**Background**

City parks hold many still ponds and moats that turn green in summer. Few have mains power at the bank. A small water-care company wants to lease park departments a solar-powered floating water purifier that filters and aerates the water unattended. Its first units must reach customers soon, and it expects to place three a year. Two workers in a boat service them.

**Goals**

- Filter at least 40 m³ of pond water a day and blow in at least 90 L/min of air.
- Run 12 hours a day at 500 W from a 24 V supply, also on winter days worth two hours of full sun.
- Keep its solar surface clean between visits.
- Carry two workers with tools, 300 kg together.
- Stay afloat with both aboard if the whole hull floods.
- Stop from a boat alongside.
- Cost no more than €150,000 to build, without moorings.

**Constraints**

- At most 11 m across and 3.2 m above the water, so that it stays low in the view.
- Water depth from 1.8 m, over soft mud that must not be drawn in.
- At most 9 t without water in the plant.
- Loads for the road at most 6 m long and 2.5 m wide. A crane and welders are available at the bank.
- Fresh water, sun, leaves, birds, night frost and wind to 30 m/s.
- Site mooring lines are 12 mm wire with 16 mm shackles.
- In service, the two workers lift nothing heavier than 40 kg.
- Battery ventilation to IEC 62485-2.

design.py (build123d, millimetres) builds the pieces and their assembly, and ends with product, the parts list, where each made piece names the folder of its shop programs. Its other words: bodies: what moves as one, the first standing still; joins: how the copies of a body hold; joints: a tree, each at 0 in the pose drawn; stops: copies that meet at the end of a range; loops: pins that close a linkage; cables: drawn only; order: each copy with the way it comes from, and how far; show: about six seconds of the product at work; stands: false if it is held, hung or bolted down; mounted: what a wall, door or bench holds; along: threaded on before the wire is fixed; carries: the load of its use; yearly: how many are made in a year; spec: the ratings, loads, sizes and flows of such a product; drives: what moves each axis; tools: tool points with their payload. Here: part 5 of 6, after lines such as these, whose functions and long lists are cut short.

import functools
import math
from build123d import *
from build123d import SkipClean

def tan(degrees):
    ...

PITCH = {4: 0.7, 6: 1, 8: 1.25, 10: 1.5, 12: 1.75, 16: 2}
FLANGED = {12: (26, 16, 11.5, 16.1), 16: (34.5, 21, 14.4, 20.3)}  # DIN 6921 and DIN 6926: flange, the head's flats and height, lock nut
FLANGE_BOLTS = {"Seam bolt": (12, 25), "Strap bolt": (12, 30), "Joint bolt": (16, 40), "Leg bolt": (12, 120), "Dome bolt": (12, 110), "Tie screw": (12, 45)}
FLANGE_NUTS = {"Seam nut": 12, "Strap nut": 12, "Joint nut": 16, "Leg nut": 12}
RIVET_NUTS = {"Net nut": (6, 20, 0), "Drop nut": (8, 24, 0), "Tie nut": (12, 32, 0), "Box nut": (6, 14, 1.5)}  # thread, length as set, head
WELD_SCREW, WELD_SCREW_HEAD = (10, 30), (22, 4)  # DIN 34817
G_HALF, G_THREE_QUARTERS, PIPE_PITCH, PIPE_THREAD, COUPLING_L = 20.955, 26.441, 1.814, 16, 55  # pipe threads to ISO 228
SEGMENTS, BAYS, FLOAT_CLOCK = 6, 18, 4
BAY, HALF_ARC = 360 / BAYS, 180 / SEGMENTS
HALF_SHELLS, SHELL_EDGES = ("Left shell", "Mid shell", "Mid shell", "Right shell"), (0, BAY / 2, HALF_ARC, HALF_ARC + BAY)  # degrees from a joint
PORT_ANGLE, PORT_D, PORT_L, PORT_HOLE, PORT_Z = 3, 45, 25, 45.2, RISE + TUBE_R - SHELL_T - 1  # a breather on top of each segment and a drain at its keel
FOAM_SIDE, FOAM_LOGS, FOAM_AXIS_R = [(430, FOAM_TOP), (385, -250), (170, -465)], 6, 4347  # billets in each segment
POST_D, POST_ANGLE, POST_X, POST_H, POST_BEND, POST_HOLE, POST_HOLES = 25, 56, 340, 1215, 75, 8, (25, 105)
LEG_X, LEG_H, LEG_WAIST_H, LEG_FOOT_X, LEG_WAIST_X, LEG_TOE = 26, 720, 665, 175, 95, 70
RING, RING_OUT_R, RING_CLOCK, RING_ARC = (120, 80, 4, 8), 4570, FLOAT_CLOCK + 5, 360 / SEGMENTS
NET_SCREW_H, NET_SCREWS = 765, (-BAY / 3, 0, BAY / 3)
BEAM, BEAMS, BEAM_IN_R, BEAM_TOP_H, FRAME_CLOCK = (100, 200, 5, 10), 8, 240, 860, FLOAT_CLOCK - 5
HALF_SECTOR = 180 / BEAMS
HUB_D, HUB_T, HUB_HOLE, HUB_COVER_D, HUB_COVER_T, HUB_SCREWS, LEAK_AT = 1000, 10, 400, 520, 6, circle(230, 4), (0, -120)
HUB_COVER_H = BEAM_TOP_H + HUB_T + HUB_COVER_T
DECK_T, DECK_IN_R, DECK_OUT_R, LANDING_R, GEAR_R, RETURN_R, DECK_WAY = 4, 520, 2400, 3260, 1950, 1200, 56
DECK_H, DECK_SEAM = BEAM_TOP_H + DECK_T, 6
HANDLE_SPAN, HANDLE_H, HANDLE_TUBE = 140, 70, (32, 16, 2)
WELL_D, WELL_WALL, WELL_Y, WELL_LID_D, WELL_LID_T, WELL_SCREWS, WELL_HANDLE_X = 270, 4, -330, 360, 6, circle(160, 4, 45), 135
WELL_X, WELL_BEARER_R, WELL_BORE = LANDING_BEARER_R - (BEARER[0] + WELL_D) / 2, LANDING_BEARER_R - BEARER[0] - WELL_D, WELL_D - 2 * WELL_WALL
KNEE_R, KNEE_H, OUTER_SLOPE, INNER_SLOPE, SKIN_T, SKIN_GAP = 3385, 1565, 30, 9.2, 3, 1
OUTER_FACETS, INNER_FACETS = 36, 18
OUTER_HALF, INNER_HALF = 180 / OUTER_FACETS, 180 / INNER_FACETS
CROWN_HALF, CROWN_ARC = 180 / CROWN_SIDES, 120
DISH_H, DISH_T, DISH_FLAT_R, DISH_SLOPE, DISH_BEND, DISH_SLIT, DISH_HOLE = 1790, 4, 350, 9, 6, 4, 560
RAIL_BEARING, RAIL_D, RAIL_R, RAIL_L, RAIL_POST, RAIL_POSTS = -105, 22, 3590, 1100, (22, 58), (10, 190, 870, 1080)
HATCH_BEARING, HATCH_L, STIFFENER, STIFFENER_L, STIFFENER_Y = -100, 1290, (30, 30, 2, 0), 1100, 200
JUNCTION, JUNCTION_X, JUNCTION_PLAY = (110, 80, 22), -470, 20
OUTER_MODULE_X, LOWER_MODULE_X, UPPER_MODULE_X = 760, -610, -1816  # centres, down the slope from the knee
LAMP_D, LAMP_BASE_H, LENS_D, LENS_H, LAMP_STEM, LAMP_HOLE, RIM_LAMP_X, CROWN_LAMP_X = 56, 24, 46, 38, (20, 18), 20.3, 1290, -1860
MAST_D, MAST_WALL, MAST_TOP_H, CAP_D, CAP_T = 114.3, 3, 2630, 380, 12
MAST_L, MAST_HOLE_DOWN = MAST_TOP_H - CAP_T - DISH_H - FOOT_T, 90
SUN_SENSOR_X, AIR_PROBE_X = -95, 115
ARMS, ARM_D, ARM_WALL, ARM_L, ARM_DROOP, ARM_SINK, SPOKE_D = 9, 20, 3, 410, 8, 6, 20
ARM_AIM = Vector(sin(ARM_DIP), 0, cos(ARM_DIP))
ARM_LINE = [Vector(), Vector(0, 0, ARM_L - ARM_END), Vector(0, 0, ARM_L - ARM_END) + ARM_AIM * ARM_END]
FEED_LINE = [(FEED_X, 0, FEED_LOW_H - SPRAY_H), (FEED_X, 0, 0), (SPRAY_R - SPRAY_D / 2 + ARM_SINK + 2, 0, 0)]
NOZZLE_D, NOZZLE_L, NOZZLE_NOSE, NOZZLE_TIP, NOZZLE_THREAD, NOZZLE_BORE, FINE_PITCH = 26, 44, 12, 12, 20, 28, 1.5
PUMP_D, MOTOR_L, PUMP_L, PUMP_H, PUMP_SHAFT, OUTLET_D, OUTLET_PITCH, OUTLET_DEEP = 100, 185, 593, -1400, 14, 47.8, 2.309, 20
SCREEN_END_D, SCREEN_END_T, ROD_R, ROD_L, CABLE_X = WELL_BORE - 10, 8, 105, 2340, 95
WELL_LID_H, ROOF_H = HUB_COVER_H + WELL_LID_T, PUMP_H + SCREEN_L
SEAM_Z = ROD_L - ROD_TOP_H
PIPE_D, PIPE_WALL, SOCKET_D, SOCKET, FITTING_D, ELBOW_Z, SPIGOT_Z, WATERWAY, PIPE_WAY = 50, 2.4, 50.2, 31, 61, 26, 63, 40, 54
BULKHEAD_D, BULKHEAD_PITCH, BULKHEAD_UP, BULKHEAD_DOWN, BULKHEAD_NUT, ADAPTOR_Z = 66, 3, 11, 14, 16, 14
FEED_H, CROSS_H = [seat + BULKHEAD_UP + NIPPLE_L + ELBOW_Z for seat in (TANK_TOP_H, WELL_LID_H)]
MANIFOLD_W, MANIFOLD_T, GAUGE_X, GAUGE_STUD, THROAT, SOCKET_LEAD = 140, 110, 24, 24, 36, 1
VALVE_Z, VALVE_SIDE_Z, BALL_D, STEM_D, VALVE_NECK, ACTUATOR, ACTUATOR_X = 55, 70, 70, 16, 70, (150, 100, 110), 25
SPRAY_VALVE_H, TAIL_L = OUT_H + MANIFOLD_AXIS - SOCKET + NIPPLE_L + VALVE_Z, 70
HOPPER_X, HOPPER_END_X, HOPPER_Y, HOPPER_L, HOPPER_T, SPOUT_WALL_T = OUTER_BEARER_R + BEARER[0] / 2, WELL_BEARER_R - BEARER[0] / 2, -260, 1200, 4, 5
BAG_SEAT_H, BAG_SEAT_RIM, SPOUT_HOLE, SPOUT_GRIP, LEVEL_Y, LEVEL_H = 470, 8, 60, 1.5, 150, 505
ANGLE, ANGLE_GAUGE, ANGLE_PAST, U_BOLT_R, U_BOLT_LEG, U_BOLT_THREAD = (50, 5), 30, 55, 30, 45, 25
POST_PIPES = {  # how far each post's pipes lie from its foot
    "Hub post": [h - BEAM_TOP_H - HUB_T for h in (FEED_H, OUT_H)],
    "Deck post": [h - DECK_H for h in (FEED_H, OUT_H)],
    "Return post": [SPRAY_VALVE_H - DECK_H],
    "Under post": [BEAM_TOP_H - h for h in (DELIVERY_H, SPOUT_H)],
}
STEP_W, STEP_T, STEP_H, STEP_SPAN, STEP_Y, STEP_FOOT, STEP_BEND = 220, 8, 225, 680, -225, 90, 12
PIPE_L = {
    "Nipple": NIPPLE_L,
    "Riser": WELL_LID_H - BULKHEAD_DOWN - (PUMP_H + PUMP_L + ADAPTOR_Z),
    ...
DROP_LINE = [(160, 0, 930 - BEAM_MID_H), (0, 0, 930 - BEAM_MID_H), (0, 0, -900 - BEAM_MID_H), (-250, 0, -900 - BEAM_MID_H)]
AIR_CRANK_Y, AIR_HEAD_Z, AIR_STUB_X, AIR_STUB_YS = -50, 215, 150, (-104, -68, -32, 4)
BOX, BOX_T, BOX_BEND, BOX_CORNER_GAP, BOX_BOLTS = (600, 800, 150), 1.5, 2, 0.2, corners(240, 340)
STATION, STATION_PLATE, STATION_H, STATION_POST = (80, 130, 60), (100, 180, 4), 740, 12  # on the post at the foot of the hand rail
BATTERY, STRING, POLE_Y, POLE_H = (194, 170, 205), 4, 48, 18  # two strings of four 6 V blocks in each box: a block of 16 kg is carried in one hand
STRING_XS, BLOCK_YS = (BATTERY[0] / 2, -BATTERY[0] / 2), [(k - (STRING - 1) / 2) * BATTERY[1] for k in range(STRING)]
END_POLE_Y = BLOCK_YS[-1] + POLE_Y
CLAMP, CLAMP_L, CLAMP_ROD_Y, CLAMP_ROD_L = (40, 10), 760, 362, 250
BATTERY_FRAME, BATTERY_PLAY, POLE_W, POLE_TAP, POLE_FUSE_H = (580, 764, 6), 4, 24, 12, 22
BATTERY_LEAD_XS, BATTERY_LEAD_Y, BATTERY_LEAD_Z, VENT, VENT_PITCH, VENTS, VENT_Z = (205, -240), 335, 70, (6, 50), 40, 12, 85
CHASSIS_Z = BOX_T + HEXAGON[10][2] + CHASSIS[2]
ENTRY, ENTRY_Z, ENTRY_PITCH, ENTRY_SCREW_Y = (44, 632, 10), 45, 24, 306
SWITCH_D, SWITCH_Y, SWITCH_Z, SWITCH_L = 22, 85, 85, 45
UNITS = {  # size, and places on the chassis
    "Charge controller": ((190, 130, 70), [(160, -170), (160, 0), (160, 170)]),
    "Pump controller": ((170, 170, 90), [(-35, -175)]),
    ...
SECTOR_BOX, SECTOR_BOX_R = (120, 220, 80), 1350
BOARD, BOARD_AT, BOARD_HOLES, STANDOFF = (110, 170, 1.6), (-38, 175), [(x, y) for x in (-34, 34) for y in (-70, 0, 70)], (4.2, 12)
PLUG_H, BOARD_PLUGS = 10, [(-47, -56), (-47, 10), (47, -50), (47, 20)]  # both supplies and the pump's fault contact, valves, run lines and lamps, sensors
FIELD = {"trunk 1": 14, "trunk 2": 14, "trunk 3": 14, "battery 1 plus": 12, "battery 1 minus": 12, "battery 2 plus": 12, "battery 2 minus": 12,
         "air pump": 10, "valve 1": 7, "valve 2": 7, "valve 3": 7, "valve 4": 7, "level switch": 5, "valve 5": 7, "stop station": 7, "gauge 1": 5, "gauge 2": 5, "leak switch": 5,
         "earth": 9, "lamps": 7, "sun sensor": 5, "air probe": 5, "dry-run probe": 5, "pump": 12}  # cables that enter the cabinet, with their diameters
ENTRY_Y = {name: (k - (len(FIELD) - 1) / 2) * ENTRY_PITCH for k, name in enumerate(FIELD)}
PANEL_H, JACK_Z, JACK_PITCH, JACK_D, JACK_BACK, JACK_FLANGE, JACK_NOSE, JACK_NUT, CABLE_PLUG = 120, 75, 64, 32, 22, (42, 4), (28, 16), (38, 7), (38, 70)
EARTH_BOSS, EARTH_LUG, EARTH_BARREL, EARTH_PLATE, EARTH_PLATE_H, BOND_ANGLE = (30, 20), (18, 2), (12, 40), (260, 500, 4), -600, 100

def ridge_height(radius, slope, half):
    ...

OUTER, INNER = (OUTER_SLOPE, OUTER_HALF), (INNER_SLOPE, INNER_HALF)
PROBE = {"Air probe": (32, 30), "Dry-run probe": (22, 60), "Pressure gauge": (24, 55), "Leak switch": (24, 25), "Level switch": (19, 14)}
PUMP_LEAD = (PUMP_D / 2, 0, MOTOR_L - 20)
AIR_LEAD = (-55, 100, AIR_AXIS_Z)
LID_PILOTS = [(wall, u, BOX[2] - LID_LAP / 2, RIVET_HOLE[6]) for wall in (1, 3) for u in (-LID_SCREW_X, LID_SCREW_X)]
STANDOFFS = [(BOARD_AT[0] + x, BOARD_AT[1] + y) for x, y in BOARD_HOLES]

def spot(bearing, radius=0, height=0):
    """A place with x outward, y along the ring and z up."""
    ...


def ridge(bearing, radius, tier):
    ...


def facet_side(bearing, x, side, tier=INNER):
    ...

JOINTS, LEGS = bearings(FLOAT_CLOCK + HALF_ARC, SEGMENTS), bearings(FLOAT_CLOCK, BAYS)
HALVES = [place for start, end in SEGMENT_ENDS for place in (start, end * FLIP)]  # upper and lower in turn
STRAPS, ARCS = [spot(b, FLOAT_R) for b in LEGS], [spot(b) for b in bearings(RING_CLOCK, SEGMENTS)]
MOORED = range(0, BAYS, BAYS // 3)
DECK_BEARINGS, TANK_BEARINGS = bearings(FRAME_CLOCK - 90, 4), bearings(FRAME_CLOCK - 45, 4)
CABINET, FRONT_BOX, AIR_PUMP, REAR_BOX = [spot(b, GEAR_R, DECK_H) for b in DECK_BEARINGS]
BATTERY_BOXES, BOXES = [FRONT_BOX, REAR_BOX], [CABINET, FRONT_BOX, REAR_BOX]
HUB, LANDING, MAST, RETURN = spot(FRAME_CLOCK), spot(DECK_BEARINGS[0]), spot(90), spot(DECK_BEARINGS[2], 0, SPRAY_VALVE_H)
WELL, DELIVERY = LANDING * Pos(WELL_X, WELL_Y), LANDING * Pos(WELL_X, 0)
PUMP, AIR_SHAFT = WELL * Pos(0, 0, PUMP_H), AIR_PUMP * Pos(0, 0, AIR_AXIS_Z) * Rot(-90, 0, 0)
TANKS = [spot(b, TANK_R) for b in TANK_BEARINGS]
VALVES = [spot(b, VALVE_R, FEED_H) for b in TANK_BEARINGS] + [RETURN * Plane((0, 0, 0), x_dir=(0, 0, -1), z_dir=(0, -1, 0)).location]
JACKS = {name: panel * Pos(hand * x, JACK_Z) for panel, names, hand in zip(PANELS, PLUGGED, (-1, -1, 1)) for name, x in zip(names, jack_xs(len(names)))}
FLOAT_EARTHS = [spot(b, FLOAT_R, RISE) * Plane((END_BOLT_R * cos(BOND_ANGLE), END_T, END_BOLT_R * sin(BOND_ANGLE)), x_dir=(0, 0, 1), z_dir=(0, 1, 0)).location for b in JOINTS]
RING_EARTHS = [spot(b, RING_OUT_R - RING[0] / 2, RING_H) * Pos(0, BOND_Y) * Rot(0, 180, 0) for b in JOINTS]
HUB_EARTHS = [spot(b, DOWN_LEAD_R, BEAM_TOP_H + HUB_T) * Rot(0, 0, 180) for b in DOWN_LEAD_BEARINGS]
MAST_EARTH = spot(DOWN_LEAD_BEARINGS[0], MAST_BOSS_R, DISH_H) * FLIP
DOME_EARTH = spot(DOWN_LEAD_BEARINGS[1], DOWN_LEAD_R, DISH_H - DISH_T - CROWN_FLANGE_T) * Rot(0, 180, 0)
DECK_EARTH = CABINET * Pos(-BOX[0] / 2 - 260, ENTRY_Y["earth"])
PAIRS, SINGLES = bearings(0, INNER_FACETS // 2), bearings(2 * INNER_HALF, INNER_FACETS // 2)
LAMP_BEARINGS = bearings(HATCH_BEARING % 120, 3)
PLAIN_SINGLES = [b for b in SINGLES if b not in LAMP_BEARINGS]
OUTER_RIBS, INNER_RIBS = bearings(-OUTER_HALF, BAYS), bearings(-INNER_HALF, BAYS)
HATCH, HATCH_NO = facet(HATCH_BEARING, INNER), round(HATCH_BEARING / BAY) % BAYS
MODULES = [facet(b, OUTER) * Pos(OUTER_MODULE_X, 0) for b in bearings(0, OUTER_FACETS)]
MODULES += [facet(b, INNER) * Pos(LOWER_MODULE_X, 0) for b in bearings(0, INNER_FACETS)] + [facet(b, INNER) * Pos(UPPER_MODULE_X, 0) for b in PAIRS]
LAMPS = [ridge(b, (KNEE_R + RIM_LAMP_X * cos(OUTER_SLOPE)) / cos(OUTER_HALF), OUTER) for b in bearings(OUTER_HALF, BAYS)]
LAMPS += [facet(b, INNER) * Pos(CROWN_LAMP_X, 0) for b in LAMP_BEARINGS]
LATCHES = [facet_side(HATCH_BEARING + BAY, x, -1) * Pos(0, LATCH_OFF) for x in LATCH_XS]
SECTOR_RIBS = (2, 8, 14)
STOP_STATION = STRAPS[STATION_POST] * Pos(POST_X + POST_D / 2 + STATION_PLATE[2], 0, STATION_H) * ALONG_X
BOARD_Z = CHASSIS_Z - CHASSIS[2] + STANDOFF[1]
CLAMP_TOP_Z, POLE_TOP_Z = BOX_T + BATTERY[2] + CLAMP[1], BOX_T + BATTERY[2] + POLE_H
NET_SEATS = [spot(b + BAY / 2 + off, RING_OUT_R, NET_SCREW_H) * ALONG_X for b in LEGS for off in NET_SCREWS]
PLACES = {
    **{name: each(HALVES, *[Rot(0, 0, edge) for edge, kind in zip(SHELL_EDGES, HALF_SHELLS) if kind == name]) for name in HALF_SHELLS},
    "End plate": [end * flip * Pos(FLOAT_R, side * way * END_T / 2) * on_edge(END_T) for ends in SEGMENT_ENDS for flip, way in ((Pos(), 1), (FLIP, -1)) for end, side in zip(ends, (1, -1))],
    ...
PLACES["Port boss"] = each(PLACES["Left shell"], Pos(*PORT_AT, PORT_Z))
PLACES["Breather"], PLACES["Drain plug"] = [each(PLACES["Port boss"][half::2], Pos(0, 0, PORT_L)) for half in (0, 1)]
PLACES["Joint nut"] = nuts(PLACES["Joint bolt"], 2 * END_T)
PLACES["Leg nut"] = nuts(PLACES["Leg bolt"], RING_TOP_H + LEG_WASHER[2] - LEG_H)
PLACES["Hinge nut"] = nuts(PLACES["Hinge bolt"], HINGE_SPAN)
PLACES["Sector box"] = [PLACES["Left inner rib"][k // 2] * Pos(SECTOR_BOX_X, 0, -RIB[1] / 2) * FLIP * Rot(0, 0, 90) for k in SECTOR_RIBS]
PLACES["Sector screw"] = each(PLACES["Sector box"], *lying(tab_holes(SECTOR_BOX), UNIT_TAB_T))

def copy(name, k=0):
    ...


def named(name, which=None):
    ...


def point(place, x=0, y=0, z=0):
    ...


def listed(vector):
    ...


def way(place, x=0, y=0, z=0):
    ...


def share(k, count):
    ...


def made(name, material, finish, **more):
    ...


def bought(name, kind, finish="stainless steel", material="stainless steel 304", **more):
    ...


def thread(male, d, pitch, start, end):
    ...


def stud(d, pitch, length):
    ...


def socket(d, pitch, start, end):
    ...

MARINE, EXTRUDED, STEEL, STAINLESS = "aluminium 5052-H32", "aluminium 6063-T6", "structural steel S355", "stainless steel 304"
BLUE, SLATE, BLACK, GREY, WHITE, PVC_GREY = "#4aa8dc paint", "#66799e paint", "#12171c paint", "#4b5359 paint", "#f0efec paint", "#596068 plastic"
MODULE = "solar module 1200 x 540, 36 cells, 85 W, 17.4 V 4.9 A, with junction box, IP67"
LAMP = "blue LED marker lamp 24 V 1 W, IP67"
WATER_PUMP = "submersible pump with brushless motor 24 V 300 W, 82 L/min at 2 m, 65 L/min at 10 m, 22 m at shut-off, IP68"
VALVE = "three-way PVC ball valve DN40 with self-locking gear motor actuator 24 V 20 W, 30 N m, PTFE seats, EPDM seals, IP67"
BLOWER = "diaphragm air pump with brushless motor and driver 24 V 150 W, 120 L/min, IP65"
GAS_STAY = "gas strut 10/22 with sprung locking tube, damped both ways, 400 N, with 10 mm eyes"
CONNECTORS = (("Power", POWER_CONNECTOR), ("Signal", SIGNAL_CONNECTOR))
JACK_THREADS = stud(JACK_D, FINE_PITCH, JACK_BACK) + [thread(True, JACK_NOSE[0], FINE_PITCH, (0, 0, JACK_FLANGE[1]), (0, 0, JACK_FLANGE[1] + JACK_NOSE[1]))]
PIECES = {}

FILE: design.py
for entry in [
    *[made(name, MARINE, BLUE) for name in (*HALF_SHELLS, "End plate", "Former")],
    made("Foam bar", EXTRUDED, BLUE),
    made("Port boss", MARINE, BLUE, threads=socket(G_THREE_QUARTERS, PIPE_PITCH, 0, PORT_L)),
    *[made(name, STEEL, BLUE) for name in ("Strap", "Eye gusset", "Mooring gusset", "Post", "Leg rib", "Leg web", "Station plate")],
    *[made(name, STEEL, BLACK) for name in ("Leg plate", "Ring beam", "Beam sleeve")],
    *[made(name, STEEL, GREY) for name in ("Drop beam", "Radial beam", "Beam cap", "Inner bearer", "Outer bearer", "Landing bearer", "Hub plate", "Deck plate", "Landing",
                                           "Well bearer", "Well tube", "Well flange", "Pipe hanger", "Filter deck", "Toe plate", "Landing toe plate", "Side toe plate",
                                           "Guard rail", "Landing rail", "Side rail", "Spout wall", "Hopper side", "Hopper end", "Bag seat", *POST_PIPES, "Valve stand",
                                           "Dome socket plate", "Well socket plate")],
    *[made(name, MARINE, GREY) for name in ("Hopper lid", "Step")],
    made("Lid rib", EXTRUDED, GREY),
    made("Earth boss", STAINLESS, GREY),
    made("Bonding boss", EXTRUDED, BLUE),
    made("Dip tube", STAINLESS, "stainless steel", threads=[thread(True, G_THREE_QUARTERS, PIPE_PITCH, (0, 0, 0), (0, 0, PIPE_THREAD + 2))]),
    *[made(name, EXTRUDED, BLACK) for name in ("Eave ring", "Eave sleeve", "Crown ring", "Hand rail", "Rail post")],
    *[made(name, EXTRUDED, SLATE) for name in ("Knee ring", "Outer rib", "Left inner rib", "Right inner rib", "Hatch trimmer", "Hatch stiffener", "Hatch handle", "Button stop")],
    *[made(name, MARINE, SLATE) for name in ("Outer skin", "Pair skin", "Single skin", "Lamp skin", "Hatch head skin", "Hatch", "Crown dish", "Crown flange", "Stay bracket", "Stay lug")],
    made("Hinge lug", MARINE, WHITE),
    made("Lifting lug", MARINE, BLACK),
    made("Latch boss", "aluminium 6061-T6", WHITE),
    made("Turn button", STAINLESS, "stainless steel"),
    *[made(name, STAINLESS, BLACK) for name in ("Mast", "Spray ring", "Ring spoke")],
    made("Spray feed", STAINLESS, BLACK, threads=[thread(True, G_HALF, PIPE_PITCH, FEED_LINE[0], Vector(FEED_LINE[0]) + Vector(0, 0, PIPE_THREAD + 2))]),
    made("Spray arm", STAINLESS, BLACK, threads=[thread(True, ARM_D, FINE_PITCH, ARM_LINE[-1] - ARM_AIM * (NOZZLE_THREAD + 2), ARM_LINE[-1])]),
    made("Nozzle", "brass C360", "brass", threads=socket(ARM_D, FINE_PITCH, 0, NOZZLE_THREAD + 3)),
    made("Mast foot", STAINLESS, SLATE),
    made("Mast cap", STAINLESS, WHITE),
    *[made(name, STAINLESS, "stainless steel") for name in ("Well lid", "Screen roof", "Screen floor", "Intake screen", "Filter shell", "Filter bowl", "Filter floor", "Filter flange",
                                                            "Filter lid", "Drop plate", "Battery box", "Battery clamp", "Cabinet", "Box lid", "Cabinet lid", "Lid seat", "Handle",
                                                            "Hub cover", "Dome washer", "Leg washer", "Earth plate")],
    made("Air drop", STAINLESS, "stainless steel",
         threads=[thread(True, G_THREE_QUARTERS, PIPE_PITCH, DROP_LINE[end], Vector(DROP_LINE[end]) + Vector(side * (PIPE_THREAD + 2), 0, 0)) for end, side in ((0, -1), (-1, 1))]),
    made("Filter gasket", "rubber EPDM", "black rubber"),
    made("Lid seal", "foam", "black rubber"),
    *[made(name, "PVC", PVC_GREY) for name in (*PIPE_L, "Manifold")],
    *[made(name, MARINE, "aluminium") for name in ("Chassis", "Battery frame")],
    made("Control board", "FR4", "green plastic"),
    *[made(name, "foam", "#e8e6dc plastic") for name in ("Foam core", "Sounding core")],
    bought("Guard net", "black HDPE guard net, 30 mm mesh, hemmed", "#141a17 plastic", "HDPE", grams=380),
    bought("Breather", "membrane breather plug G 3/4 with EPDM washer, IP68", "#4aa8dc plastic", "PA6", grams=20, threads=stud(G_THREE_QUARTERS, PIPE_PITCH, PIPE_THREAD)),
    bought("Drain plug", "nylon drain plug G 3/4 with EPDM washer", "black plastic", "PA6", grams=22, threads=stud(G_THREE_QUARTERS, PIPE_PITCH, PIPE_THREAD)),
    bought("Anode", "Al-Zn-In hull anode 1.5 kg with aluminium weld strap", "aluminium", MARINE, grams=1500),
    bought("Roof vent", "mushroom vent 110 with 70 mm neck", "white plastic", "ASA", grams=150),
    bought("Edge strip", "self-adhesive EPDM strip 30 x 8, 245 long", "black rubber", "rubber EPDM", grams=65),
    bought("Stay tube", GAS_STAY, grams=420),
    bought("Stay rod", GAS_STAY, grams=310),
    bought("Stay lock", GAS_STAY, grams=390),
    bought("Module frame", MODULE, "#f3eeee plastic", "aluminium 6063-T6", grams=8000),
    bought("Module cells", MODULE, "#74758f plastic", "glass", grams=500),
    bought("Lamp base", LAMP, "white plastic", "PC", grams=60),
    bought("Lamp lens", LAMP, "#58b7e6 plastic", "PC", grams=30),
    bought("Sun sensor", "pyranometer 24 V 4-20 mA with M12 stud, IP67", "white plastic", "PC", grams=600, threads=stud(12, PITCH[12], CAP_T + 6)),
    bought("Air probe", "air temperature sensor -30 to +70 C, 24 V 4-20 mA, with M12 stud, IP67", "white plastic", "PC", grams=60, threads=stud(12, PITCH[12], 12)),
    bought("Dry-run probe", "dry-run sensor 24 V with M12 stud, IP68", grams=120, threads=stud(12, PITCH[12], 12)),
    bought("Pressure gauge", "compound pressure sensor -1 to +3 bar, 0.25%, 24 V 4-20 mA, M12 port, IP67", grams=110, threads=stud(12, PITCH[12], GAUGE_STUD)),
    bought("Pump casing", WATER_PUMP, grams=3800, threads=socket(OUTLET_D, OUTLET_PITCH, PUMP_L, PUMP_L - OUTLET_DEEP - 4)),
    bought("Pump motor can", WATER_PUMP, grams=2200),
    bought("Pump stator", WATER_PUMP, "copper", "copper", grams=3900),
    bought("Pump bush", WATER_PUMP, "black plastic", "PTFE", grams=50),
    bought("Pump rotor", WATER_PUMP, grams=2000),
    bought("Pump adaptor", "PVC adaptor d50 x G 1 1/2", PVC_GREY, "PVC", grams=75, threads=stud(OUTLET_D, OUTLET_PITCH, OUTLET_DEEP)),
    bought("Zeolite bag", "zeolite filter sand 0.5 to 1 mm, 107 L, wet", "#b9b39c plastic", "zeolite", grams=107000),
    bought("Floor mesh", "sintered stainless wire mesh 0.25 mm, cut to a disc", grams=600),
    bought("Sludge bag", "needle felt dewatering bag 200 L, 50 micron, with woven jacket, rim frame and lifting loops", "white plastic", "PP", grams=2500),
    bought("Spout seal", "EPDM pipe grommet d50 for a 60 mm hole", "black rubber", "rubber EPDM", grams=20),
    bought("Level switch", "capacitive level sensor 24 V with M12 stud, IP68", grams=60, threads=stud(12, PITCH[12], 12)),
    bought("Port plug", "hexagon screw plug M12 with EPDM washer", grams=30, threads=stud(12, PITCH[12], 16)),
    bought("Air vent", "automatic float air vent G 1/2 with non-return cap, 6 bar", grams=220, threads=stud(G_HALF, PIPE_PITCH, PIPE_THREAD)),
    bought("Dip cap", "hexagon pipe cap G 3/4 with EPDM washer", grams=60, threads=socket(G_THREE_QUARTERS, PIPE_PITCH, 0, PIPE_THREAD)),
    bought("Inlet distributor", "slotted PVC top distributor d50 for sand filters", PVC_GREY, "PVC", grams=130),
    bought("Tee", "PVC tee d50, solvent sockets", PVC_GREY, "PVC", grams=190),
    bought("Frost valve", "thermostatic frost drain G 1/2 with vacuum breaker, opens under 3 C", grams=250, threads=socket(G_HALF, PIPE_PITCH, 0, PIPE_THREAD + 4)),
    bought("U bolt", "U-bolt M8 for 50 mm pipe", grams=72,
           threads=[thread(True, 8, PITCH[8], *[(0, side * U_BOLT_R, U_BOLT_LEG - down) for down in (U_BOLT_THREAD, 0)]) for side in (1, -1)]),
    *[bought(f"{use} socket", kind, "black plastic", "PA6 V0", grams=55, threads=JACK_THREADS) for use, kind in CONNECTORS],
    *[bought(f"{use} plug", kind, "black plastic", "PA6 V0", grams=80, threads=socket(JACK_NOSE[0], FINE_PITCH, 0, JACK_NOSE[1])) for use, kind in CONNECTORS],
    bought("Socket nut", "panel nut M32 x 1.5", "black plastic", "PA6", grams=5, threads=socket(JACK_D, FINE_PITCH, 0, JACK_NUT[1])),
    bought("Earth lug", "tinned crimp cable lug 25 mm2 for M8", "steel", "copper", grams=18),
    bought("Bulkhead", "PVC tank connector d50 with EPDM washer and union end", PVC_GREY, "PVC", grams=280, threads=stud(BULKHEAD_D, BULKHEAD_PITCH, BULKHEAD_DOWN + SOCKET)),
    bought("Bulkhead nut", "PVC back nut M66 x 3", PVC_GREY, "PVC", grams=50, threads=socket(BULKHEAD_D, BULKHEAD_PITCH, 0, BULKHEAD_NUT)),
    bought("Elbow", "PVC elbow d50, solvent sockets", PVC_GREY, "PVC", grams=140),
    bought("Street elbow", "PVC street elbow d50", PVC_GREY, "PVC", grams=130),
    bought("Pipe collar", "PVC collar d50, bored through", PVC_GREY, "PVC", grams=55),
    bought("Hose tail", "PVC reducer d50 x G 1/2 male", PVC_GREY, "PVC", grams=50, threads=[thread(True, G_HALF, PIPE_PITCH, (0, 0, TAIL_L), (0, 0, TAIL_L - PIPE_THREAD - 2))]),
    *[bought(name, f"swaged hose coupling G {size} with swivel nut and EPDM washer", grams=grams, threads=socket(d, PIPE_PITCH, 0, PIPE_THREAD + 4))
      for name, size, d, grams in (("Small coupling", "1/2", G_HALF, 110), ("Large coupling", "3/4", G_THREE_QUARTERS, 140))],
    bought("Valve body", VALVE, PVC_GREY, "PVC", grams=1100),
    bought("Valve ball", VALVE, "white plastic", "PVC", grams=160),
    bought("Actuator case", VALVE, "#c8372d plastic", "PA6", grams=1500),
    bought("Actuator shaft", VALVE, "black plastic", "stainless steel 304", grams=400),
    bought("Diffuser", "EPDM membrane tube diffuser 65 x 750, 3/4 inch", "black rubber", "PP", grams=900, threads=socket(G_THREE_QUARTERS, PIPE_PITCH, 0, PIPE_THREAD + 4)),
    bought("Air pump case", BLOWER, "#8e969c paint", "aluminium A380", grams=5200,
           threads=[thread(True, G_HALF, PIPE_PITCH, (AIR_STUB_X, y, AIR_HEAD_Z), (AIR_STUB_X - PIPE_THREAD - 2, y, AIR_HEAD_Z)) for y in AIR_STUB_YS]),
    bought("Air pump stator", BLOWER, "copper", "copper", grams=3300),
    bought("Air pump bearing", BLOWER, "steel", "bearing steel 100Cr6", grams=45),
    bought("Air pump rotor", BLOWER, "steel", "steel C45", grams=1700),
    bought("Air pump diaphragm", BLOWER, "black plastic", "PA6-GF30", grams=140),
    bought("Battery", "sealed lead-acid battery 6 V 100 Ah with carrying strap", "#2b2f33 plastic", "ABS", grams=16000,
           threads=[thread(False, 8, PITCH[8], *[(0, side * POLE_Y, BATTERY[2] + POLE_H - down) for down in (0, POLE_TAP)]) for side in (1, -1)]),
    bought("Pole fuse", "battery terminal fuse 63 A with M8 stud and insulating cap", "red plastic", "PA6 V0", grams=60, threads=stud(8, PITCH[8], POLE_TAP - 2)),
    bought("Pole cap", "battery terminal bolt M8 with insulating cap", "black plastic", "PA6 V0", grams=25, threads=stud(8, PITCH[8], POLE_TAP - 2)),
    bought("Battery switch", "lockable battery master switch 22 mm, 24 V 200 A, IP65", "red plastic", "PA6 V0", grams=200, threads=stud(SWITCH_D, FINE_PITCH, 15)),
    bought("Filter fan", "filter fan 24 V 5 W, 45 m3/h, with thermostat, IP55", "#d5d7d6 plastic", "ABS V0", grams=300),
    bought("Outlet filter", "outlet grille with filter mat, IP55", "#d5d7d6 plastic", "ABS V0", grams=110),
    bought("Stop station", "emergency stop button and key reset in one housing, 24 V 6 A, IP66", "yellow plastic", "PC V0", grams=350),
    bought("Charge controller", "MPPT charge controller 100 V in, 24 V 60 A out", "#1f5fa8 paint", "aluminium 6063-T6", grams=2200),
    bought("Pump controller", "brushless pump motor driver 24 V 20 A, 50 V at most", "#c9ccd0 paint", "aluminium 6063-T6", grams=3000),
    bought("Contactor", "DC contactor 24 V 50 A with auxiliary holding contact", "#3a3d40 plastic", "PA6 V0", grams=450),
    bought("Main fuse", "fuse 40 A in its holder", "black plastic", "PA6 V0", grams=150),
    bought("Earth fault breaker", "PV ground-fault breaker 150 V DC, three poles of 63 A, tripped by 0.5 A in its earth pole", "#d5d7d6 plastic", "PA6 V0", grams=600),
    bought("Terminal strip", "terminal strip with battery bus bars 200 A, earth bar, three charger fuses 50 A, branch fuses and surge arresters", "#b8b39f plastic", "PA6 V0", grams=1400),
    bought("Leak switch", "leak sensor 24 V with M12 stud, IP68", "white plastic", "PC", grams=20, threads=stud(12, PITCH[12], 12)),
    bought("Sector box", "solar combiner box for seven strings, with 10 A fuses and isolator, IP65", "#d5d7d6 plastic", "PC V0", grams=1300),
    bought("Cable entry", f"cable entry plate with {len(FIELD)} strain-relief grommets, IP65", "#9a9da0 plastic", "PA6", grams=260),
    bought("Grommet", "EPDM cable grommet for an 18 mm hole, with cord grip", "black rubber", "rubber EPDM", grams=3),
    bought("Small grommet", "EPDM cable grommet for a 14 mm hole, with cord grip", "black rubber", "rubber EPDM", grams=3),
    bought("Stop button", "latching emergency stop button 22 mm, 24 V 6 A, IP65", "red plastic", "PA6 V0", grams=70, threads=stud(SWITCH_D, FINE_PITCH, 15)),
    bought("Isolator", "lockable rotary isolator switch 22 mm, 24 V 63 A, IP65", "yellow plastic", "PA6 V0", grams=160, threads=stud(SWITCH_D, FINE_PITCH, 15)),
    bought("Switch nut", "panel nut M22 x 1.5", "black plastic", "PA6", grams=3, threads=socket(SWITCH_D, FINE_PITCH, 0, 6)),
    *[bought(name, f"hexagon flange bolt M{d} x {length}", grams=round(d * d * (length + 2.7 * d) / 180), threads=stud(d, PITCH[d], length)) for name, (d, length) in FLANGE_BOLTS.items()],
    *[bought(name, f"hexagon flange lock nut M{d}", grams=round(d**3 / 70), threads=socket(d, PITCH[d], 0, FLANGED[d][3])) for name, d in FLANGE_NUTS.items()],
    *[bought(name, f"knurled closed-end rivet nut M{d}", grams=round(d * d * length / 170), threads=socket(d, PITCH[d], 0, 2 - length)) for name, (d, length, _) in RIVET_NUTS.items()],
    # Screws in tapped holes and rivet nuts are set in threadlocker
    bought("Hinge bolt", "ISO4017 M10x40"),
    bought("Button screw", "ISO4017 M8x20"),
    bought("Foot screw", "ISO4017 M8x25"),
    bought("Drop screw", "ISO4017 M8x20"),
    bought("Well screw", "ISO4017 M10x16"),
    bought("Lid screw", "ISO4017 M8x20"),
    bought("Deck bolt", "unplated weld screw M10 x 30", grams=28, threads=stud(WELD_SCREW[0], PITCH[10], WELD_SCREW[1])),
    bought("Hinge nut", "ISO7040 M10"),
    bought("Deck nut", "ISO7040 M10"),
    bought("Clamp nut", "ISO7040 M8"),
    bought("U bolt nut", "ISO7040 M8"),
    bought("Earth screw", "ISO4017 M8x16"),
    bought("Cradle lock nut", "ISO7040 M10"),
    bought("Cradle nut", "ISO4032 M10"),
    bought("Rod nut", "ISO4032 M8"),
    bought("Spacer nut", "ISO4032 M10"),
    bought("Net screw", "ISO7045 M6x16"),
    bought("Box screw", "ISO7045 M6x12"),
    bought("Module screw", "TAPPING 6.3x19"),
    bought("Unit screw", "TAPPING 4.2x13"),
    bought("Sector screw", "TAPPING 4.2x13"),
    bought("Station screw", "ISO7045 M4x8"),
    bought("Entry screw", "TAPPING 4.2x16"),
    bought("Board screw", "ISO7045 M3x6"),
    bought("Cradle rod", f"ROD M10x{ROD_L}"),
    bought("Clamp rod", f"ROD M8x{CLAMP_ROD_L}"),
    bought("Wave washer", "DIN137 M8"),
    bought("Standoff", f"STANDOFF M3x{STANDOFF[1]}"),
]:
    PIECES.update(entry)

# ---------------------------------------------------------------- bodies and joins

HATCH_MODULE = OUTER_FACETS + HATCH_NO
BODIES = {
    "hull": [copy("Left shell")],
    "pump rotor": named("Pump rotor"),
    "air pump rotor": named("Air pump rotor"),
    "diaphragm": named("Air pump diaphragm"),
    **{f"ball {k + 1}": [copy("Valve ball", k), copy("Actuator shaft", k)] for k in range(len(VALVES))},
    "hatch": [*named("Hatch"), *named("Hatch stiffener"), *named("Hinge lug", (0, 1)), *named("Latch boss", (2, 3)),
              *named("Stay lug"), copy("Hinge bolt", 3), copy("Hinge nut", 3), *named("Rail post", (4, 5)), *named("Hatch handle"),
              copy("Module frame", HATCH_MODULE), copy("Module cells", HATCH_MODULE), *named("Module screw", share(HATCH_MODULE, 4))],
    **{f"button {k + 1}": [copy("Turn button", k)] for k in range(len(LATCHES))},
    "stay rod": named("Stay rod"),
    "stay tube": named("Stay tube"),
    "stay lock": named("Stay lock"),
}
VALVE_JOINTS = [f"backwash valve {k + 1}" for k in range(len(TANKS))] + ["spray valve"]
INNER_SKINS = {**{b: copy("Pair skin", k) for k, b in enumerate(PAIRS)}, **{b: copy("Single skin", k) for k, b in enumerate(PLAIN_SINGLES)},
               **dict(zip(LAMP_BEARINGS, named("Lamp skin") + named("Hatch head skin")))}
RAIL_SKIN = copy("Outer skin", OUTER_RIBS.index(RAIL_BEARING % 360))
HINGE_SKIN, LATCH_SKIN = [INNER_SKINS[(HATCH_BEARING + side * BAY) % 360] for side in (-1, 1)]


def joined(how, *rows):
    """Joins from rows of (piece, number, piece, number)."""
    return [[copy(a, i), copy(b, j), how] for a, i, b, j in rows]


def arc_at(bearing, clock):
    return int((bearing - clock) % 360 // RING_ARC)


def inner_rib(k):
    return ("Left inner rib", "Right inner rib")[k % 2], k // 2


def beam(k):
    return ("Drop beam", "Radial beam")[k % 2], k // 2


def shells_of(half):
    """The shells of a half segment, from its left end to its right."""
    return [(name, half * HALF_SHELLS.count(name) + HALF_SHELLS[:k].count(name)) for k, name in enumerate(HALF_SHELLS)]


def ends_of(half):
    """Its left and right end plates."""
    return [("End plate", 4 * (half // 2) + n) for n in ((0, 1), (3, 2))[half % 2]]


def billets_of(k):
    return [("Sounding core", k)] + [("Foam core", n) for n in share(k, FOAM_LOGS - 1)]


def chain(*items):
    """Rows that join each to the next."""
    return [(*a, *b) for a, b in zip(items, items[1:])]


DECKS = [(name, k) for name in ("Deck plate", "Filter deck") for k in range(4)]
LIDS = [("Cabinet lid", 0), ("Box lid", 0), ("Box lid", 1)]

# Arc welds: TIG on aluminium and stainless steel, MAG on steel. Skins and decks are stitched
JOINS = joined(
    "weld",
    *[row for half in range(len(HALVES)) for row in chain(ends_of(half)[0], *shells_of(half), ends_of(half)[1])],
    *[("Former", former, *shell) for k in range(SEGMENTS) for former, shell in zip(share(k, BAYS // SEGMENTS), shells_of(2 * k))],
    *[("Foam bar", bar, *shells_of(2 * k)[(n + 1) // 2]) for k in range(SEGMENTS) for n, bar in enumerate(share(k, FOAM_LOGS))],
    *[(name, k, "Strap", k) for k in range(BAYS) for name in ("Eye gusset", "Post", "Leg rib", "Leg web")],
    *[(a, k, b, k) for k in range(BAYS) for a, b in (("Leg rib", "Leg web"), ("Post", "Leg web"), ("Leg plate", "Leg rib"), ("Leg plate", "Leg web"), ("Lifting lug", "Outer rib"))],
    *[("Mooring gusset", n, name, k) for n, k in enumerate(MOORED) for name in ("Strap", "Leg rib")],
    *[(name, k, name, k + 1) for name in ("Ring beam", "Eave ring", "Knee ring") for k in range(SEGMENTS)],
    *[(*beam(k), "Ring beam", arc_at(DECK_BEARINGS[0] + (2 * k + 1) * HALF_SECTOR, RING_CLOCK)) for k in range(BEAMS)],
    *[row for k in range(BEAMS) for n in (0, 1) for row in ((*beam(k), "Hub plate", n), ("Beam cap", 2 * k + n, *beam(k)))],
    *[(name, k, *beam(2 * k - n)) for name in ("Inner bearer", "Outer bearer", "Deck plate") for k in range(4) for n in (0, 1)],
    *[(name, k + first, *beam(2 * k + n)) for name, first in (("Inner bearer", 4), ("Outer bearer", 4), ("Filter deck", 0)) for k in range(4) for n in (0, 1)],
    *[(name, 0, *beam(-n)) for name in ("Landing bearer", "Well bearer", "Landing") for n in (0, 1)],
    *[("Landing", 0, name, 0) for name in ("Landing bearer", "Well bearer", "Deck plate", "Well tube", "Well flange", "Landing toe plate", "Landing rail")],
    *[("Landing", 0, name, k) for name in ("Side toe plate", "Side rail") for k in (0, 1)],
    *[("Well tube", 0, name, 0) for name in ("Landing bearer", "Well bearer")],
    ("Pipe hanger", 0, "Inner bearer", 0), ("Pipe hanger", 1, "Outer bearer", 0),
    *[(*deck, name, k) for name in ("Inner bearer", "Outer bearer") for k, deck in enumerate(DECKS)],
    *[(*deck, name, k) for name in ("Toe plate", "Guard rail") for k, deck in enumerate(DECKS[1:])],
    *[("Deck bolt", n, "Deck plate", deck) for k, deck in enumerate((0, 1, 3, 2)) for n in share(k, 4)],  # by their heads, so that they stay when their nuts are off
    *[("Deck bolt", n, "Landing", 0) for n in share(4, 4)],
    ("Spout wall", 0, "Outer bearer", 0), ("Hopper side", 0, "Well bearer", 0), ("Spout wall", 0, "Bag seat", 0), ("Hopper side", 0, "Bag seat", 0),
    *[("Hopper end", k, name, 0) for k in (0, 1) for name in ("Spout wall", "Hopper side", "Bag seat", "Landing")],
    *[row for k in range(4) for row in (("Hub post", k, "Hub plate", 1), ("Deck post", k, "Filter deck", k), ("Valve stand", k, "Filter deck", k), ("Dip tube", k, "Filter flange", k))],
    *[(name, k, "Deck plate", 0) for name in ("Under post", "Dome socket plate") for k in (0, 1)],
    ("Return post", 0, "Deck plate", 2), ("Well socket plate", 0, "Landing", 0), ("Earth plate", 0, "Well tube", 0),
    *[row for k, b in enumerate(JOINTS) for row in (("Earth boss", k, "Ring beam", arc_at(b, RING_CLOCK)), ("Bonding boss", k, *ends_of(2 * k)[0]))],
    *[("Earth boss", SEGMENTS + k, *work) for k, work in enumerate((("Hub plate", 1), ("Hub plate", 1), ("Deck plate", 0), ("Mast foot", 0)))],
    ("Bonding boss", SEGMENTS, "Crown flange", 0), ("Lid rib", 0, "Hopper lid", 0), ("Lid rib", 1, "Hopper lid", 0),
    *[("Port boss", k, "Left shell", k) for k in range(2 * SEGMENTS)],
    *[("Anode", k, "End plate", 4 * k + 2) for k in range(SEGMENTS)],
    ("Station plate", 0, "Post", STATION_POST),
    *[("Outer rib", k, name, arc_at(b, clock)) for k, b in enumerate(OUTER_RIBS) for name, clock in (("Eave ring", RING_CLOCK), ("Knee ring", 0))],
    *[row for k, b in enumerate(INNER_RIBS) for row in ((*inner_rib(k), "Knee ring", arc_at(b, 0)), (*inner_rib(k), "Crown ring", int(b // CROWN_ARC)))],
    *[("Outer skin", k, "Outer rib", k + n) for k in range(BAYS) for n in (0, 1)],
    *[("Hatch trimmer", 0, *inner_rib(HATCH_NO + n)) for n in (0, 1)],
    *[row for k in range(len(PLACES["Crown ring"])) for row in (("Crown dish", 0, "Crown ring", k), ("Crown ring", k, "Crown ring", k + 1))],
    ("Hatch head skin", 0, "Hatch trimmer", 0), ("Crown flange", 0, "Crown dish", 0),
    *[(sleeve, n, ring, k) for sleeve, ring in (("Beam sleeve", "Ring beam"), ("Eave sleeve", "Eave ring")) for k in range(SEGMENTS) for n in share(k, len(PLACES[sleeve]) // SEGMENTS)],
    *[("Rail post", k, "Hand rail", 0) for k in range(len(RAIL_POSTS))],
    *[(name, k + first, "Hatch", 0) for name, first in (("Hatch stiffener", 0), ("Hinge lug", 0), ("Latch boss", 2), ("Stay lug", 0), ("Rail post", 4)) for k in (0, 1)],
    *[row for k in (0, 1) for row in (("Rail post", 4 + k, "Hatch handle", 0), ("Stay bracket", k, *inner_rib(HATCH_NO)))],
    *[("Handle", n, *lid) for k, lid in enumerate(LIDS + [("Well lid", 0)]) for n in share(k, 2)],
    *[("Lid seat", k, *lid) for k, lid in enumerate(LIDS)],
    *[row for k in range(4) for row in (("Handle", 8 + k, "Filter lid", k), ("Floor mesh", k, "Filter floor", k))],
    *[(a, 0, b, 0) for a, b in (("Mast", "Mast foot"), ("Mast", "Mast cap"), ("Spray feed", "Mast foot"), ("Spray feed", "Spray ring"))],
    *[("Ring spoke", k, name, 0) for k in (0, 1) for name in ("Mast", "Spray ring")],
    *[("Spray arm", k, "Spray ring", 0) for k in range(ARMS)],
    *[(a, k, b, k) for k in range(4) for a, b in (("Filter bowl", "Filter floor"), ("Filter floor", "Filter shell"), ("Filter flange", "Filter shell"))],
    *[("Air drop", k, "Drop plate", k) for k in range(4)],
)
JOINS += [[skin, copy(*inner_rib(round(b / BAY) + n)), "weld"] for b, skin in INNER_SKINS.items() for n in (0, 1)]
JOINS += [[post, RAIL_SKIN, "weld"] for post in named("Rail post", range(len(RAIL_POSTS)))]
JOINS += [[lug, HINGE_SKIN, "weld"] for lug in named("Hinge lug", range(2, 6))] + [[item, LATCH_SKIN, "weld"] for item in named("Latch boss", (0, 1)) + named("Button stop")]
# Solvent cement in the PVC sockets; the float's bolted seam, the foam billets, the roof vent and the lamps are bedded in polyurethane sealant
JOINS += joined(
    "glue",
    *[row for k in range(4) for row in (
        ("Feed pipe", k, "Manifold", 0), ("Feed pipe", k, "Valve body", k), ("Nipple", 6 + k, "Valve body", k), ("Nipple", 6 + k, "Elbow", k),
        ("Nipple", k, "Elbow", k), ("Nipple", k, "Bulkhead", 2 * k), ("Down pipe", k, "Bulkhead", 2 * k + 1),
        ("Nipple", 10 + k, "Valve body", k), ("Nipple", 10 + k, "Elbow", 9 + k), ("Drain pipe", k, "Elbow", 9 + k), ("Pipe collar", 1 + k, "Drain pipe", k),
        *chain(("Drain pipe", k), ("Elbow", 19 + k), ("Wash pipe", k), ("Manifold", 2)), ("Inlet distributor", k, "Bulkhead", 2 * k),
        ("Stand pipe", k, "Bulkhead", 2 * k + 1), ("Stand pipe", k, "Elbow", 4 + k), ("Collector pipe", k, "Elbow", 4 + k), ("Collector pipe", k, "Manifold", 1))],
    ("Riser", 0, "Pump adaptor", 0), ("Riser", 0, "Bulkhead", 9), ("Nipple", 14, "Bulkhead", 9), ("Nipple", 14, "Elbow", 13), ("Cross pipe", 0, "Elbow", 13),
    ("Cross pipe", 0, "Elbow", 14), ("Cross leg", 0, "Elbow", 14), ("Cross leg", 0, "Bulkhead", 10), ("Nipple", 15, "Bulkhead", 10),
    *chain(("Nipple", 15), ("Tee", 0), ("Expansion leg", 1), ("Elbow", 15), ("Delivery pipe", 1), ("Elbow", 18), ("Expansion leg", 0), ("Elbow", 17), ("Delivery pipe", 0),
           ("Elbow", 16), ("Nipple", 16), ("Bulkhead", 8)),
    ("Hose tail", 1, "Tee", 0), *chain(("Manifold", 2), ("Street elbow", 1), ("Wash main", 0)),
    ("Nipple", 4, "Bulkhead", 8), ("Nipple", 4, "Manifold", 0), ("Nipple", 5, "Manifold", 1), ("Nipple", 5, "Valve body", 4),
    ("Street elbow", 0, "Valve body", 4), ("Hose tail", 0, "Street elbow", 0), ("Return pipe", 0, "Valve body", 4), ("Return pipe", 0, "Elbow", 8),
    ("Outfall pipe", 0, "Elbow", 8), ("Pipe collar", 0, "Outfall pipe", 0),
    *[("End plate", 4 * k + n, "End plate", 4 * k + n + 2) for k in range(SEGMENTS) for n in (0, 1)],
    *[(*upper, *under) for k in range(SEGMENTS) for upper, under in zip(shells_of(2 * k), shells_of(2 * k + 1)[::-1])],
    *[row for k in range(SEGMENTS) for row in chain(ends_of(2 * k + 1)[1], *billets_of(k), ends_of(2 * k + 1)[0])],
    *[(*billet, "Foam bar", FOAM_LOGS * k + n) for k in range(SEGMENTS) for n, billet in enumerate(billets_of(k))],
    *[("Lamp base", k, "Outer skin", k) for k in range(BAYS)],
    *[("Edge strip", k, "Outer skin", k // 2) for k in range(OUTER_FACETS)],
    *[("Lid seal", k, "Lid seat", k) for k in range(len(BOXES))],
    ("Roof vent", 0, "Hatch head skin", 0),
    *[("Module cells", k, "Module frame", k) for k in range(len(MODULES))],  # laminated by the module's maker
)
JOINS += [[copy("Lamp base", BAYS + k), INNER_SKINS[b], "glue"] for k, b in enumerate(LAMP_BEARINGS)]
JOINS += joined("rests", *[("Zeolite bag", k, "Floor mesh", k) for k in range(4)], ("Sludge bag", 0, "Bag seat", 0), ("Hopper lid", 0, "Landing", 0), ("Hopper lid", 0, "Deck plate", 0))
JOINS += joined("rests", *[("Battery", n, "Battery box", k) for k in (0, 1) for n in share(k, STRING * len(STRING_XS))])  # inside their frame, and held down by the clamp bar
GROMMET_WALLS = named("Well lid") + named("Screen roof") + named("Battery box", (0, 0, 1, 1)) + named("Mast", (0, 0)) + named("Well lid") + named("Spout wall")
JOINS += [[bush, wall, "press"] for bush, wall in zip(named("Grommet") + named("Small grommet") + named("Spout seal"), GROMMET_WALLS)]
JOINS += joined(
    "press",
    *[("Standoff", k, "Chassis", 0) for k in range(len(STANDOFFS))],
    *[("Net nut", k, "Ring beam", arc_at(LEGS[k // 3] + BAY / 2 + NET_SCREWS[k % 3], RING_CLOCK)) for k in range(len(NET_SEATS))],
    *[row for k in range(BEAMS) for row in (("Drop nut", k, "Drop beam", k // 2), ("Tie nut", k, *beam(k ^ 1)))],
    *[("Box nut", n, *box) for k, box in enumerate((("Cabinet", 0), ("Battery box", 0), ("Battery box", 1))) for n in share(k, len(LID_PILOTS))],
)

# ---------------------------------------------------------------- cables
# Cables and hoses are tied to the ribs, beams and pipes beside them; the ties are left off


def cable(diameter, points, finish="black rubber"):
    """A cable along straight runs, its corners rounded to three and a half diameters."""
    points = [p for k, p in enumerate(points) if k == 0 or (p - points[k - 1]).length > 25]
    through = [(points[0], points[1] - points[0])]
    for a, b, c in zip(points, points[1:], points[2:]):
        into, out = (b - a).normalized(), (c - b).normalized()
        back = max(3.5 * diameter * tan(into.get_angle(out) / 2), diameter)
        through += [(b - into * back, into), (b + out * back, out)]
    through.append((points[-1], points[-1] - points[-2]))
    return {"d": diameter, "finish": finish, "through": [["hull", listed(p), listed(heading.normalized())] for p, heading in through]}


def bearing_of(p):
    return math.degrees(math.atan2(p.X, -p.Y))


def round_the_axis(radius, height, start, end):
    turn = (end - start + 180) % 360 - 180
    steps = math.ceil(abs(turn) / BAY)
    return [spot(start + turn * k / steps, radius, height).position for k in range(steps + 1)] if abs(turn) * radius > 7000 else [spot(end, radius, height).position]


HANG, LOOM_R, LOOM_PITCH, LOOM_H, UNDER_DISH_H, ARRAY_LOOM_R, WIRE_Z = 135, 400, 16, FEED_H + 44, DISH_H - 45, 1750, 200
LOOM = [name for name in FIELD if name not in (*JACKS, "level switch", "earth")]
EARTH_GREEN = "#7fb52a plastic"


def junction(k, y):
    """Out of a module's junction box, to below the ribs."""
    return [point(MODULES[k], JUNCTION_X, y, -JUNCTION[2]), point(MODULES[k], JUNCTION_X, y, -HANG)]


def under_rib(bearing, radius):
    return point(ridge(bearing, radius, INNER), z=-HANG)


def to_sector_box(bearing, sector, way_in):
    box, x = PLACES["Sector box"][sector], 15 * (way_in - 3)
    loom = round_the_axis(ARRAY_LOOM_R, ridge_height(ARRAY_LOOM_R, *INNER) - HANG, bearing, INNER_RIBS[SECTOR_RIBS[sector]])
    return loom + [point(box, x, -SECTOR_BOX[1] / 2 - 120, SECTOR_BOX[2] / 2), point(box, x, -SECTOR_BOX[1] / 2, SECTOR_BOX[2] / 2)]


def array_cables():
    """Twenty-one strings of three modules, in twin cable clipped under the ribs."""
    for sector in range(3):
        outer = [[(12 * sector + 3 * n - 3 + k) % OUTER_FACETS for k in range(3)] for n in range(4)]
        inner = [[OUTER_FACETS + INNER_FACETS + pair, OUTER_FACETS + 2 * pair, OUTER_FACETS + 2 * pair + 1] for pair in share(sector, 3)]
        for n, string in enumerate(outer + inner):
            bearing = round(bearing_of(MODULES[string[0]].position))
            along = bearing // BAY * BAY + INNER_HALF
            home = [under_rib(along, KNEE_R - 250), *to_sector_box(along, sector, n)] if string in outer else to_sector_box(bearing, sector, n)
            yield cable(8, junction(string[0], -25) + home)
            for a, b in zip(string, string[1:]):
                yield hatch_lead(a) if b == HATCH_MODULE else cable(8, junction(a, 25) + junction(b, -25)[::-1])

def hatch_lead(k):
    """Runs in a slack S along the hinge, so that it twists more than it bends."""
    fixed, moving = [facet_side(HATCH_BEARING, LOWER_MODULE_X + x, -1) for x in (200, JUNCTION_X)]
    lead = cable(8, junction(k, 25) + [point(fixed, y=y, z=-HANG) for y in (-100, 35)])
    ends = [(point(moving, y=110, z=-25), way(moving, y=1)), (point(MODULES[HATCH_MODULE], JUNCTION_X, -STIFFENER_Y, -50), way(HATCH, y=1)), (junction(HATCH_MODULE, -25)[0], way(HATCH, z=1))]
    lead["through"] += [["hatch", listed(p), heading] for p, heading in ends]
    return lead


def lamp_tail(k):
    return [point(LAMPS[k], z=-LAMP_STEM[1]), point(LAMPS[k], z=-60 if k < BAYS else -HANG)]


def lamp_cables():
    for k in range(HATCH_NO - 1, HATCH_NO - BAYS, -1):
        yield cable(6, lamp_tail(k % BAYS) + lamp_tail((k - 1) % BAYS)[::-1])
    along = HATCH_BEARING + INNER_HALF
    yield cable(6, lamp_tail(HATCH_NO) + [spot(along - OUTER_HALF, 4300, 900).position, under_rib(along, KNEE_R - 250), under_rib(along, ARRAY_LOOM_R)] + lamp_tail(BAYS + 2)[::-1])
    for a, b in ((2, 0), (0, 1)):
        low = lamp_tail(BAYS + a)[1]
        loom = round_the_axis(math.hypot(low.X, low.Y), low.Z - SEAM_Z, LAMP_BEARINGS[a], LAMP_BEARINGS[b])
        yield cable(6, lamp_tail(BAYS + a) + loom[1:-1] + lamp_tail(BAYS + b)[::-1])


def from_strip(name, out=150):
    """From the terminal strip out through the entry plate."""
    size, [(x, _)] = UNITS["Terminal strip"]
    return [point(CABINET, u, ENTRY_Y[name], ENTRY_Z) for u in (x - size[0] / 2, -BOX[0] / 2 - out)]


def field_cable(name, far, rise=0, finish="black rubber"):
    """Out of the cabinet, round the loom that lies on the feed pipes, and on to the far points."""
    start = from_strip(name)
    loom = round_the_axis(LOOM_R + LOOM_PITCH * LOOM.index(name), LOOM_H, bearing_of(start[1]), bearing_of(far[0]))
    return cable(FIELD[name], start + loom + ([loom[-1] + Vector(0, 0, rise)] if rise else []) + far, finish)


def from_plug(name, out):
    return [point(JACKS[name], z=JACK_FLANGE[1] + CABLE_PLUG[1] + z) for z in (0, out)]


def dome_lead(name, far):
    """From the cabinet to its socket, and from its plug up and round under the roof."""
    yield cable(FIELD[name], from_strip(name, 110) + [point(JACKS[name], z=-JACK_BACK - z) for z in (80, 0)])
    start = from_plug(name, 200 + LOOM_PITCH * list(JACKS).index(name))
    loom = round_the_axis(math.hypot(start[1].X, start[1].Y), UNDER_DISH_H, bearing_of(start[1]), bearing_of(far[0]))
    yield cable(FIELD[name], start + loom + far)


def well_lead(name, side, far, finish="black rubber"):
    """Along the deck beside the cabinet and the hopper to its socket, and from its plug past the step to the well's lid."""
    y, low, high = BOX[1] / 2 + 70 + 10 * side, DECK_H + 8, WELL_LID_H + HANDLE_H + 40
    out, x = 70 - 10 * side, side * (STEP_W / 2 + 85)
    fixed = [(GEAR_R - BOX[0] / 2 - out, y, DECK_H + ENTRY_Z), (GEAR_R, y, low), (HOPPER_END_X - 100, y, low), (WELL_X + side * JACK_PITCH / 2, y, DECK_H + JACK_Z)]
    yield cable(FIELD[name], from_strip(name, out) + [point(LANDING, *p) for p in fixed] + [point(JACKS[name], z=-JACK_BACK)], finish)
    loose = [(x, 150 - WELL_Y, high), (x, 0, high), (side * CABLE_X, 0, high)]
    yield cable(FIELD[name], from_plug(name, 50) + [point(WELL, *p) for p in loose] + far, finish)


def from_lug(place, out=50):
    return [point(place, EARTH_BARREL[1] + x, 0, EARTH_BOSS[1] + EARTH_BARREL[0] / 2) for x in (0, out)]


def earth_cables():
    """All 25 mm2. The two down leads come off at the hub before the dome is lifted."""
    runs = [from_strip("earth", 60) + from_lug(DECK_EARTH)[::-1]]
    runs += [from_lug(top) + from_lug(foot)[::-1] for top, foot in zip((MAST_EARTH, DOME_EARTH), HUB_EARTHS)]
    for hull, ring in zip(FLOAT_EARTHS, RING_EARTHS):
        start, end = from_lug(hull)[0], from_lug(ring)[0]
        runs.append([start, Vector(start.X, start.Y, end.Z), end])
    return [cable(FIELD["earth"], run, EARTH_GREEN) for run in runs]


def battery_lead(box, side):
    """The plus lead starts at the master switch. The minus lead runs beside the blocks to their far end."""
    x, z, end = BATTERY_LEAD_XS[side < 0], POLE_TOP_Z - POLE_H / 2, END_POLE_Y + POLE_W / 2
    plus = [(x, BATTERY_LEAD_Y, BATTERY_LEAD_Z), (BOX[0] / 2 - SWITCH_L, BATTERY_LEAD_Y, BATTERY_LEAD_Z)]
    minus = [(x, 0, BATTERY_LEAD_Z), (x, -end - 50, z), (STRING_XS[1] - 6, -end - 50, z), (STRING_XS[1] - 6, -end, z)]
    return [point(box, *p) for p in ((x, BOX[1] / 2 + 150, BATTERY_LEAD_Z), *(plus if side > 0 else minus))]


def battery_links(box):
    """From block to block, from each string's fuse to the master switch, and between the strings' minus poles."""
    z, end, high, back = POLE_TOP_Z - POLE_H / 2, END_POLE_Y + POLE_W / 2, POLE_TOP_Z + POLE_FUSE_H / 2, END_POLE_Y + 60
    for k, x in enumerate(STRING_XS):
        for a, b in zip(BLOCK_YS, BLOCK_YS[1:]):
            yield cable(10, [point(box, x, y, z) for y in (a + POLE_Y + POLE_W / 2, b - POLE_Y - POLE_W / 2)])
        switch = BOX[0] / 2 - SWITCH_L + 10 + 12 * k
        run = [(x, end, high), (x, back + 12 * k, high + 8 * k), (switch, back + 12 * k, high + 8 * k), (switch, BATTERY_LEAD_Y, BATTERY_LEAD_Z + SWITCH_D / 2)]
        yield cable(10, [point(box, *p) for p in run], "red plastic")
    a, b = STRING_XS[0], STRING_XS[1] + 6
    yield cable(10, [point(box, *p) for p in ((a, -end, z), (a, -back, z), (0, -back, high + 20), (b, -back, z), (b, -end, z))])


def mast_lead(x, low):
    inside, hole = math.copysign(18, x), MAST_TOP_H - CAP_T - MAST_HOLE_DOWN
    return [point(MAST, u, 0, z) for u, z in ((-400, UNDER_DISH_H), (inside, UNDER_DISH_H), (inside, hole), (x, hole), (x, MAST_TOP_H - low))]


def field_cables():
    for k, box in enumerate(PLACES["Sector box"]):
        far = [point(box, 0, SECTOR_BOX[1] / 2 + out, SECTOR_BOX[2] / 2) for out in (90, 0)]
        yield from dome_lead(f"trunk {k + 1}", far)
    for k, box in enumerate(BATTERY_BOXES):
        yield field_cable(f"battery {k + 1} plus", battery_lead(box, 1), finish="red plastic")
        yield field_cable(f"battery {k + 1} minus", battery_lead(box, -1))
        yield from battery_links(box)
    yield from well_lead("pump", 1, [point(PUMP, CABLE_X, 0, PUMP_LEAD[2]), point(PUMP, *PUMP_LEAD)], "blue plastic")
    yield from well_lead("dry-run probe", -1, [point(PLACES["Dry-run probe"][0], z=PROBE["Dry-run probe"][1])])
    y = ENTRY_Y["level switch"]
    under_deck = [point(LANDING, RETURN_R, *p) for p in ((y, DECK_H + ENTRY_Z), (y, BEAM_TOP_H - 50), (LEVEL_Y, BEAM_TOP_H - 50), (LEVEL_Y, LEVEL_H))]
    yield cable(FIELD["level switch"], from_strip("level switch")[:1] + under_deck + [point(PLACES["Level switch"][0], z=-12)])
    yield field_cable("leak switch", [point(HUB, *LEAK_AT, z) for z in (LOOM_H, HUB_COVER_H + PROBE["Leak switch"][1])])
    yield field_cable("air pump", [point(AIR_PUMP, -400, *AIR_LEAD[1:]), point(AIR_PUMP, *AIR_LEAD)])
    for k, case in enumerate(PLACES["Actuator case"]):
        side = -1 if k < len(TANKS) else 1
        far = [point(case, ACTUATOR_X + side * (ACTUATOR[0] / 2 + out), 0, ACTUATOR[2] / 2) for out in (90, 0)]
        yield field_cable(f"valve {k + 1}", far, far[0].Z - SEAM_Z - LOOM_H)
    for k, gauge in enumerate(PLACES["Pressure gauge"]):
        tip, bend = [point(gauge, z=PROBE["Pressure gauge"][1] + out) for out in (0, 30)]
        yield field_cable(f"gauge {k + 1}", [spot(FRAME_CLOCK - 180 * k, 300, bend.Z - SEAM_Z).position, bend, tip])
    yield from dome_lead("sun sensor", mast_lead(SUN_SENSOR_X, CAP_T + 6))
    yield from dome_lead("air probe", mast_lead(AIR_PROBE_X, CAP_T))
    yield from dome_lead("lamps", lamp_tail(BAYS + 1)[::-1])
    beam = DECK_BEARINGS[0] - HALF_SECTOR
    under_rim = [point(STRAPS[STATION_POST], x, STATION[1] / 2 + 20, LEG_WAIST_H) for x in (-100, POST_X - 60)]
    gland = [point(STOP_STATION, x, 0, STATION[2] / 2) for x in (STATION_H - LEG_WAIST_H, STATION[0] / 2)]
    yield field_cable("stop station", [spot(b, r, BEAM_TOP_H + 55).position for b, r in ((beam, 1900), (beam, 3800), (LEGS[STATION_POST], 4050))] + under_rim + gland)


def terminal(name, y=0, k=0):
    """On top of a unit in the cabinet, and straight above it."""
    size, points = UNITS[name]
    x, middle = points[k]
    return [point(CABINET, x - size[0] / 4, middle + y, z) for z in (CHASSIS_Z + size[2], WIRE_Z)]


def board_plug(k):
    return [point(CABINET, BOARD_AT[0] + BOARD_PLUGS[k][0], BOARD_AT[1] + BOARD_PLUGS[k][1], z) for z in (BOARD_Z + BOARD[2] + PLUG_H, WIRE_Z)]


def switch_terminal(k, y):
    x = BOX[0] / 2 - SWITCH_L
    return [point(CABINET, u, (SWITCH_Y, -SWITCH_Y)[k] + y, z) for u, z in ((x, SWITCH_Z), (x - 45, SWITCH_Z), (x - 45, WIRE_Z))]
